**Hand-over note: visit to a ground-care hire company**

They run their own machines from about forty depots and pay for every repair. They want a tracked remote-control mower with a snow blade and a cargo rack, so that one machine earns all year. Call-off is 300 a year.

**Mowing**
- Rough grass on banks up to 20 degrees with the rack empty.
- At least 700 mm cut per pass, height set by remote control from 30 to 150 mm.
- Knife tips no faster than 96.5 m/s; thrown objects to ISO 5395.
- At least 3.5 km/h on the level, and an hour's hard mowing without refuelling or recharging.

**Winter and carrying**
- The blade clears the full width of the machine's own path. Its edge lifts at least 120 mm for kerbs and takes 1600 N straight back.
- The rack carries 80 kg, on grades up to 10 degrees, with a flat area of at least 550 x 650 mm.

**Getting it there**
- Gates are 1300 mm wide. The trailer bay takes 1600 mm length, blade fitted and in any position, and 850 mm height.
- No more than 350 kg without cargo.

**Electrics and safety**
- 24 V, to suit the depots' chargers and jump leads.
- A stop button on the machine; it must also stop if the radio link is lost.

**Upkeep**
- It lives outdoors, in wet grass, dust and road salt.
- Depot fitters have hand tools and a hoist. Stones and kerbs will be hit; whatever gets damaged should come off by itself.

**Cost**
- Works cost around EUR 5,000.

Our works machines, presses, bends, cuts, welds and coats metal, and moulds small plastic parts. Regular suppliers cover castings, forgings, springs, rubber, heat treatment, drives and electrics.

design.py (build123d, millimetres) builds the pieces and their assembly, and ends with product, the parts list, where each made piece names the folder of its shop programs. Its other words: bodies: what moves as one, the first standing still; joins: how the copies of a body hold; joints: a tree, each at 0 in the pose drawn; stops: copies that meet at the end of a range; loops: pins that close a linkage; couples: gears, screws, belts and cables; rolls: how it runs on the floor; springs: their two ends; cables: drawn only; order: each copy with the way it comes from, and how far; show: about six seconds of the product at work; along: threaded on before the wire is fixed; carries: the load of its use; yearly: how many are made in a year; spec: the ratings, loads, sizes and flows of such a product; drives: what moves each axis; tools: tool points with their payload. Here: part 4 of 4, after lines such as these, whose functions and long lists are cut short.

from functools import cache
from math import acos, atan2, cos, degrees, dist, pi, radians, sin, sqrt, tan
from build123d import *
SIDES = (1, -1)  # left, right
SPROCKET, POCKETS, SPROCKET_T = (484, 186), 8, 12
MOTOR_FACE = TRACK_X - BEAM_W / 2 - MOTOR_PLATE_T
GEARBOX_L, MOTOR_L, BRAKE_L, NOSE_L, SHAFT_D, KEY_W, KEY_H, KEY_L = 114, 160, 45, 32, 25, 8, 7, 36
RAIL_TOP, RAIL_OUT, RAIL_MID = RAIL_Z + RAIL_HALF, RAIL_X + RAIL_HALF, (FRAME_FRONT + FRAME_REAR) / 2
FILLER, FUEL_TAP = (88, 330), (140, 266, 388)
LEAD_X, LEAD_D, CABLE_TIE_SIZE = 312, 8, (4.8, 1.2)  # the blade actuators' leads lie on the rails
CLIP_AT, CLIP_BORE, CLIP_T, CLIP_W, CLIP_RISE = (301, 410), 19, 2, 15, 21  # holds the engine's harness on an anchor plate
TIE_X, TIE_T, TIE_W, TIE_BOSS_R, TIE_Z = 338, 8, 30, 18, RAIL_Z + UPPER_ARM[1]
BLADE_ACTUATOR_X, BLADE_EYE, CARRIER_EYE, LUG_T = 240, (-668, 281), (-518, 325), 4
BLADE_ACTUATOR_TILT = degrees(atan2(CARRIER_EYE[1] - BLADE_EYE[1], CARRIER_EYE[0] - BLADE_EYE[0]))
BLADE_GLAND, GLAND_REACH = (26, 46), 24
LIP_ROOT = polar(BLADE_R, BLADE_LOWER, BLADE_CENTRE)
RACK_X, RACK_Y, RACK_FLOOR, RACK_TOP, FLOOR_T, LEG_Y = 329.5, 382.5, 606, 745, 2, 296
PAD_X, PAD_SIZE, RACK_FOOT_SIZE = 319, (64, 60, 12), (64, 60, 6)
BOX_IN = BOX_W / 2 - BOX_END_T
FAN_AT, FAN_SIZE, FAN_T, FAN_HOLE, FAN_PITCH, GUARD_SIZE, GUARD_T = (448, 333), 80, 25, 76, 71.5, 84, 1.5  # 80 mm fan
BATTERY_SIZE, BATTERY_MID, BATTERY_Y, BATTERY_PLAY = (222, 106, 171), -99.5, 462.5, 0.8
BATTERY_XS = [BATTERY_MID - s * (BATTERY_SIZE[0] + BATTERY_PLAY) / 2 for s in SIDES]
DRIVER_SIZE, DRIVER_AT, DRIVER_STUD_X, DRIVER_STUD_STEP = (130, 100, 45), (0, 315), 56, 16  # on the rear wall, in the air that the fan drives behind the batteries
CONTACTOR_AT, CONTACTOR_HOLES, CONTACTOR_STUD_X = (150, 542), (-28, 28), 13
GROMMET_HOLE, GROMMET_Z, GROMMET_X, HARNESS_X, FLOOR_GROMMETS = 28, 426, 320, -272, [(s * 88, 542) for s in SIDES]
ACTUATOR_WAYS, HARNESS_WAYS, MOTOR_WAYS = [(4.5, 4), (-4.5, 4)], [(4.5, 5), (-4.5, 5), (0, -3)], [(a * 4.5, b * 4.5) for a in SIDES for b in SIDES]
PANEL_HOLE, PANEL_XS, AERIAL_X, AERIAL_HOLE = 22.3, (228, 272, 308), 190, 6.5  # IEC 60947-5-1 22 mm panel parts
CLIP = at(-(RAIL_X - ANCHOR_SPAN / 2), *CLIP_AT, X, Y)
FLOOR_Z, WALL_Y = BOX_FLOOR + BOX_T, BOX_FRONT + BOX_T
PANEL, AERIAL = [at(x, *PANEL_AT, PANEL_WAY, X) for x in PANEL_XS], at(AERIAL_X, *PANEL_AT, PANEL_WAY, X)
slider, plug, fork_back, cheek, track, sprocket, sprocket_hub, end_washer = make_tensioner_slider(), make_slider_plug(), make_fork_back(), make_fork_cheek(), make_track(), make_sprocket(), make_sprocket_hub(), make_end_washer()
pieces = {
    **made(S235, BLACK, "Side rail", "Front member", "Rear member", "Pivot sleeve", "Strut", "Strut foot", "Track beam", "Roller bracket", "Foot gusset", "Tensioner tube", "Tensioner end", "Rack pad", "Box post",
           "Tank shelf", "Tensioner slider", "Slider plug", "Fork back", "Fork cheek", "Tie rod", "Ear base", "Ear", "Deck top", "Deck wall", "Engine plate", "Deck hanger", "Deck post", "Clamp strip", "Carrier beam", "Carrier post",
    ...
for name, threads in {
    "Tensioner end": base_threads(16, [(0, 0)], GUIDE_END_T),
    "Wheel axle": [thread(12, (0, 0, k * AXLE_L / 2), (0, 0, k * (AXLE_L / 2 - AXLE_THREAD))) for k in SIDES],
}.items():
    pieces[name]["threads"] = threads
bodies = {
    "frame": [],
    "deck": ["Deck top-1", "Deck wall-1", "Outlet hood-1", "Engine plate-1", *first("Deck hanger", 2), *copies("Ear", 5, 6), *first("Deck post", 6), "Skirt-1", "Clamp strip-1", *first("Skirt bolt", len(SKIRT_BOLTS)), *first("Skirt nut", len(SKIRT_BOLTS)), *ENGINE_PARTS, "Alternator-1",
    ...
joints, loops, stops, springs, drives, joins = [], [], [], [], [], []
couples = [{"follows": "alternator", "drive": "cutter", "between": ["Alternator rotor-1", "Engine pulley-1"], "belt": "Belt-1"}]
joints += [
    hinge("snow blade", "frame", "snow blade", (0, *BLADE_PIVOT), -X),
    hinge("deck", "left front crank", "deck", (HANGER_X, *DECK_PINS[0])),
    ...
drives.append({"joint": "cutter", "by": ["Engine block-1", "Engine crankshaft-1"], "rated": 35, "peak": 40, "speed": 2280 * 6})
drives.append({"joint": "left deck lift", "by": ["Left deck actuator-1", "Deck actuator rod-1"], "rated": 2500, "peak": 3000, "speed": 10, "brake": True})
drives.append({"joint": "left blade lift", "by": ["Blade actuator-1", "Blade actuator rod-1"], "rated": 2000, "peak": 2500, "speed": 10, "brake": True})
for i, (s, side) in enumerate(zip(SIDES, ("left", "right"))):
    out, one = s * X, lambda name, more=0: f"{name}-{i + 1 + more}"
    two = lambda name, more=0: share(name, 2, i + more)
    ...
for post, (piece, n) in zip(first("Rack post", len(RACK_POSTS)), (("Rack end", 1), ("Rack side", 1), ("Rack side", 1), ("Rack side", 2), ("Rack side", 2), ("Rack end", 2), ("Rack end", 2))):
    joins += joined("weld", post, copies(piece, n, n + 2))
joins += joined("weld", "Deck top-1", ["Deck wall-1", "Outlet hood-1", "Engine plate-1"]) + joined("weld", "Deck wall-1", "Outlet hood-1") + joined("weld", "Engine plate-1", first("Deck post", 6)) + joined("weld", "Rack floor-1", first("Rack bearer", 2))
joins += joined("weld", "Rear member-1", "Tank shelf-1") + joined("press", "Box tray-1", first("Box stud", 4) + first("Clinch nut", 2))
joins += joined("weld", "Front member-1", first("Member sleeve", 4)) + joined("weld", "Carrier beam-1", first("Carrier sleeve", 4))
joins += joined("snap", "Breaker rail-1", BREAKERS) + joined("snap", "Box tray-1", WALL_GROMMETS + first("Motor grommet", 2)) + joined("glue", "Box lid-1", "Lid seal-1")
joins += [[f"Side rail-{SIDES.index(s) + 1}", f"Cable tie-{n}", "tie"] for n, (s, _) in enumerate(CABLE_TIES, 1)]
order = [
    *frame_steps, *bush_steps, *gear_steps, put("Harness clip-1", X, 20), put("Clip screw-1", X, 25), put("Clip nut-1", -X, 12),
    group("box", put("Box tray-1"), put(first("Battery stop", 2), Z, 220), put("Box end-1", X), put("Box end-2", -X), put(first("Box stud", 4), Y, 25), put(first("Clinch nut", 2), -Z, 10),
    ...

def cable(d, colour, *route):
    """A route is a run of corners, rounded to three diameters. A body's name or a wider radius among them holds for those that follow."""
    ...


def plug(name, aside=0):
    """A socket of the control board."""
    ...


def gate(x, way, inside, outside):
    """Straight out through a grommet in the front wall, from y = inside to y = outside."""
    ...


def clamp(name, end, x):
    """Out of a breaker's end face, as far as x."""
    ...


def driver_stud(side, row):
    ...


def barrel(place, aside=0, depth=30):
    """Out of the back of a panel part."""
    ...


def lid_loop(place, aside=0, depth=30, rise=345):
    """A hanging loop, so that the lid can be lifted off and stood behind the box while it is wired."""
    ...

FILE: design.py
def motor_lead(side, d, start, way):
    """From the driver down through the floor, and into the end of the gear motor."""
    (x, y), (a, b) = FLOOR_GROMMETS[0], way
    corners = [(x + a, y + b, start[2]), (x + a, y + b, 196 - b), (x + a, SPROCKET[0] + a, 196 - b), (MOTOR_FACE - GEARBOX_L - MOTOR_L - BRAKE_L, SPROCKET[0] + a, 196 - b)]
    return cable(d, "black", start, *[(side * x, y, z) for x, y, z in corners])


def along_rail(side):
    """Tied down on a rail, and over the rack's foot between its leg and its bolts."""
    low, high = RAIL_TOP + LEAD_D / 2, RAIL_TOP + PAD_SIZE[2] + RACK_FOOT_SIZE[2] + LEAD_D / 2
    return [(side * LEAD_X, y, z) for y, z in ((330, low), (-205, low), (-250, high), (-334, high))]


def gland(side, lead_in):
    """Into the outer side of a blade actuator."""
    return [(Pos(side * (BLADE_ACTUATOR_X + x), *BLADE_EYE) * Rot(BLADE_ACTUATOR_TILT, 0, 0) * Pos(0, *BLADE_GLAND)).position for x in (GLAND_REACH + lead_in, GLAND_REACH)]


def to_deck_actuator(side, z):
    return [(side * x, y, z) for x, y, z in ((278, 345, z), (270, 268, z + 6), (196, 262, 472))] + [f"{('left', 'right')[side < 0]} deck actuator", (side * 196, 232, 509), (side * (TIE_X - 108), 232, 509)]


def to_engine(way, *end):
    """Through the clip, then in a loop that is long enough for the deck's drop and too short to reach the belt."""
    (a, b), (x, y, z) = way, (CLIP * Pos(0, CLIP_RISE, CLIP_BORE / 2 + CLIP_T)).position
    return [(x + a, y + 22, z + b - 2), (x + a, y - 34 - b, z + b - 2), 50, (-232 + 1.5 * a, 236 + a, 326 + 2.5 * b), "deck", (-205 + 1.5 * a, 130 + a, 270 + 2 * b), 30, *end]


POLES = [(x + k * 90, BATTERY_Y - 34, FLOOR_Z + BATTERY_SIZE[2] + 10) for x in BATTERY_XS for k in (-1, 1)]
CONTACTOR_IN, CONTACTOR_OUT = [(CONTACTOR_AT[0] + s * CONTACTOR_STUD_X, CONTACTOR_AT[1], FLOOR_Z + 68) for s in SIDES]

# Supply and wiring
#   24 V: two 12 V 40 Ah batteries in series; their leads are 25 mm2 (d 10).
#   Charge rail, 80 A, 16 mm2 (d 8): from the battery through the charge breaker to the starter's solenoid and the 28 V 70 A alternator; the return runs by the engine's block.
#   The alternator can feed nothing but through a breaker, and stays on the battery when the main breaker opens.
#   Traction rail, 125 A, 250 A for ten seconds, 25 mm2: main breaker, contactor, track driver (50 A a side, 125 A for ten seconds).
#   Each gear motor has three phase leads of 10 mm2 (d 7), and one cable (d 5) for its Hall sensors and brake.
#   Control rail, 16 A, taken behind the main breaker, so that this stops engine and tracks too: control breaker, key switch, stop button, control board.
#   The board's relays reverse the deck actuators (2 x 2.5 A) and the blade actuators (2 x 2 A), and work the starter solenoid, the ignition earth and the contactor.
#   It feeds the fan and the voltmeter through a fuse. The actuators' limit switches are inside them.
#   5 V, 0.2 A: the board's converter, for its processor and the receiver. Two pulse lines go to the track driver, each with its own return.
#   The driver's plug has four poles and the receiver's three, so that neither fits the other's socket.
#   The stop button breaks the control rail and the contactor's coil: the brakes close, the actuators are shorted and the ignition is earthed.
#   The engine's harness crosses to the deck on the right and the fuel hose on the left, in loops that pay out as it sinks.
cables = [
    # Traction rail
    cable(10, "red", POLES[1], POLES[2]),
    cable(10, "red", POLES[3], (147, 430, 428), *clamp("main", -1, 147)[::-1]),
    cable(10, "red", *clamp("main", 1, 328), (328, 556, 280), (205, 556, 315), CONTACTOR_IN),
    cable(10, "red", CONTACTOR_OUT, (114, 542, 315), (84, 545, 331), driver_stud(1, 3)),
    cable(10, "black", POLES[0], (-287, 456, 428), (-262, 456, 424), (168, 456, 424), (168, 530, 347), (100, 545, 347), driver_stud(1, 4)),
    *[motor_lead(s, 7, list(driver_stud(s, row)), MOTOR_WAYS[way]) for s in SIDES for row, way in enumerate((2, 0, 1))],
    *[motor_lead(s, 5, (s * (DRIVER_SIZE[0] / 2 - 18), FLOOR_GROMMETS[0][1] + MOTOR_WAYS[3][1], 290), MOTOR_WAYS[3]) for s in SIDES],
    # Charge rail and engine
    cable(8, "red", POLES[3], (147, 411, 428), *clamp("charge", -1, 147)[::-1]),
    cable(8, "red", *clamp("charge", 1, 298), (298, 474, 435), (170, 474, 435), (140, 466, 435), (HARNESS_X - 4.5, 466, 438), *gate(HARNESS_X, HARNESS_WAYS[1], 412, 380), *to_engine(HARNESS_WAYS[1], (-168, 50, 385), (-113, 34, 385))),
    cable(8, "black", POLES[0], *gate(HARNESS_X, HARNESS_WAYS[2], 428, 380), *to_engine(HARNESS_WAYS[2], (-152, 62, 366), (-108, 42, 366))),
    cable(6, "black", plug("engine"), (203, 456, 435), (HARNESS_X + 4.5, 456, 438), *gate(HARNESS_X, HARNESS_WAYS[0], 415, 380), *to_engine(HARNESS_WAYS[0], (-140, 82, 392), (-101, 49, 392))),
    cable(8, "red", "deck", (-70, 53, 385), (-60, 95, 385), (-30, 133, 385)),
    cable(8, "black", "deck", (44, 35, 360), (56, 90, 360), (38, 136, 362)),
    # Control rail
    cable(4, "red", CONTACTOR_IN, (163, 483.5, 315), *clamp("control", -1, 163)[::-1]),
    cable(4, "red", *lid_loop(PANEL[1], 4), (284, 483.5, 345), *clamp("control", 1, 284)[::-1]),
    cable(4, "red", *barrel(PANEL[1], -4), *barrel(PANEL[0], 7.5)[::-1]),
    cable(4, "red", *lid_loop(PANEL[0], 2.5), (230, 475, 350), (286, 450, 384), plug("supply", 4)),
    cable(4, "black", POLES[0], (-284, 438, 428), (-262, 445, 421), (160, 445, 421), (294, 447, 410), (294, 447, 384), plug("supply", -4)),
    cable(4, "black", *lid_loop(PANEL[0], -2.5), (210, 450, 355), (176, 438, 400), (176, 438, 434), plug("contactor")),
    cable(4, "black", *lid_loop(PANEL[0], -7.5, rise=290), (203, 527, 290), (CONTACTOR_AT[0] + 22, 527, 290)),
    cable(3, "black", plug("fan", -2), (274, 438, 372), (274, 438, 350), (BOX_IN - GUARD_T - FAN_T, 411, 350)),
    cable(3, "black", *lid_loop(PANEL[2], rise=360), (270, 475, 362), (270, 440, 372), plug("fan", 2)),
    cable(3, "black", plug("driver"), (190, 468, 376), (147, 468, 376), (147, 540, 376), (30, 540, 378), (30, 540, DRIVER_AT[1] + DRIVER_SIZE[1] / 2)),
    cable(3, "black", plug("receiver"), (174, 440, 372), (180, 440, 345), (180, WALL_Y + 18, 345)),
    cable(2, "black", *lid_loop(AERIAL, depth=11, rise=336), (AERIAL_X, WALL_Y + 18, 336)),
    # Actuators
    cable(8, "black", plug("blade", -2), (241, 461, 430), *gate(GROMMET_X, ACTUATOR_WAYS[0], 461, 378), *along_rail(1), (LEAD_X, -360, 372), (LEAD_X, -394, 372), 45, (268, -440, 392), (264, -528, 394),
          "left blade actuator", 26, (270, -650, 278), (330, -612, 248), (336, -552, 312), (300, -590, 338), 24, *gland(1, 22)),
    cable(8, "black", plug("blade", 2), (237, 451, 445), (4.5 - GROMMET_X, 451, 447), *gate(-GROMMET_X, ACTUATOR_WAYS[0], 415, 378), *along_rail(-1), (-284, -362, 378), (-258, -366, 340), (-256, -384, 306), (-264, -480, 302), (-275, -545, 285),
          "right blade actuator", (-300, -600, 268), (-298, -648, 284), *gland(-1, 28)),
    cable(6, "red", plug("deck", -2), (277, 450, 430), *gate(GROMMET_X, ACTUATOR_WAYS[1], 450, 384), *to_deck_actuator(1, 426)),
    cable(6, "black", plug("deck", 2), (273, 461, 445), (-4.5 - GROMMET_X, 461, 447), *gate(-GROMMET_X, ACTUATOR_WAYS[1], 415, 390), (-322, 366, 452), *to_deck_actuator(-1, 458)),
    # Fuel hoses, from the tank's tap to the pump and on to the carburettor; they stand among the cables
    cable(10, "black", FUEL_TAP, (FUEL_TAP[0], 236, FUEL_TAP[2]), 50, "deck", (185, 135, 300), 30, (205, 10, 445), (155, -5, 445)),
    cable(8, "black", "deck", (147, -7, 466), (150, -12, 496), (206, -95, 478), (214, -140, 410), (204, -245, 358), (164, -245, 358)),
]


product = {
    "name": "Tracked remote-control mower with snow blade and cargo rack",
    "yearly": 300,
    "pieces": pieces,
    "bodies": bodies,
    "joins": joins,
    "joints": joints,
    "loops": loops,
    "stops": stops,
    "couples": couples,
    "springs": springs,
    "drives": drives,
    "rolls": {"along": [0, -1, 0], "wheels": [["left wheel 1", "Wheel disc-1"], ["right wheel 1", "Wheel disc-9"]], "driven_by": "left wheel 1"},
    "tools": [{"on": "Rack floor-1", "at": [0, 0, RACK_FLOOR], "payload_kg": 80}],
    "carries": [{"on": ["Rack floor-1"], "newtons": 800}],
    "cables": cables,
    "order": order,
    "show": [
        {"move": {"left deck lift": -68, "left blade lift": -15}, "seconds": 1.2},
        {"move": {"cutter": 2160, "left sprocket": 450, "right sprocket": 450}, "seconds": 2.4, "steady": True},
        {"move": {"left deck lift": 0, "left blade lift": 11}, "seconds": 1.2},
        {"move": {"left sprocket": 720, "right sprocket": 720}, "seconds": 1.4, "steady": True},
    ],
    "spec": {"size": [1150, None, RACK_TOP], "grams": 300000, "volts": 24, "use": "outdoor, vehicle", "rpm": 2280,
             "loads": [{"on": "Snow blade-1", "newtons": 1600, "way": [0, 1, 0], "at": [0, *LIP_ROOT]}]},
}
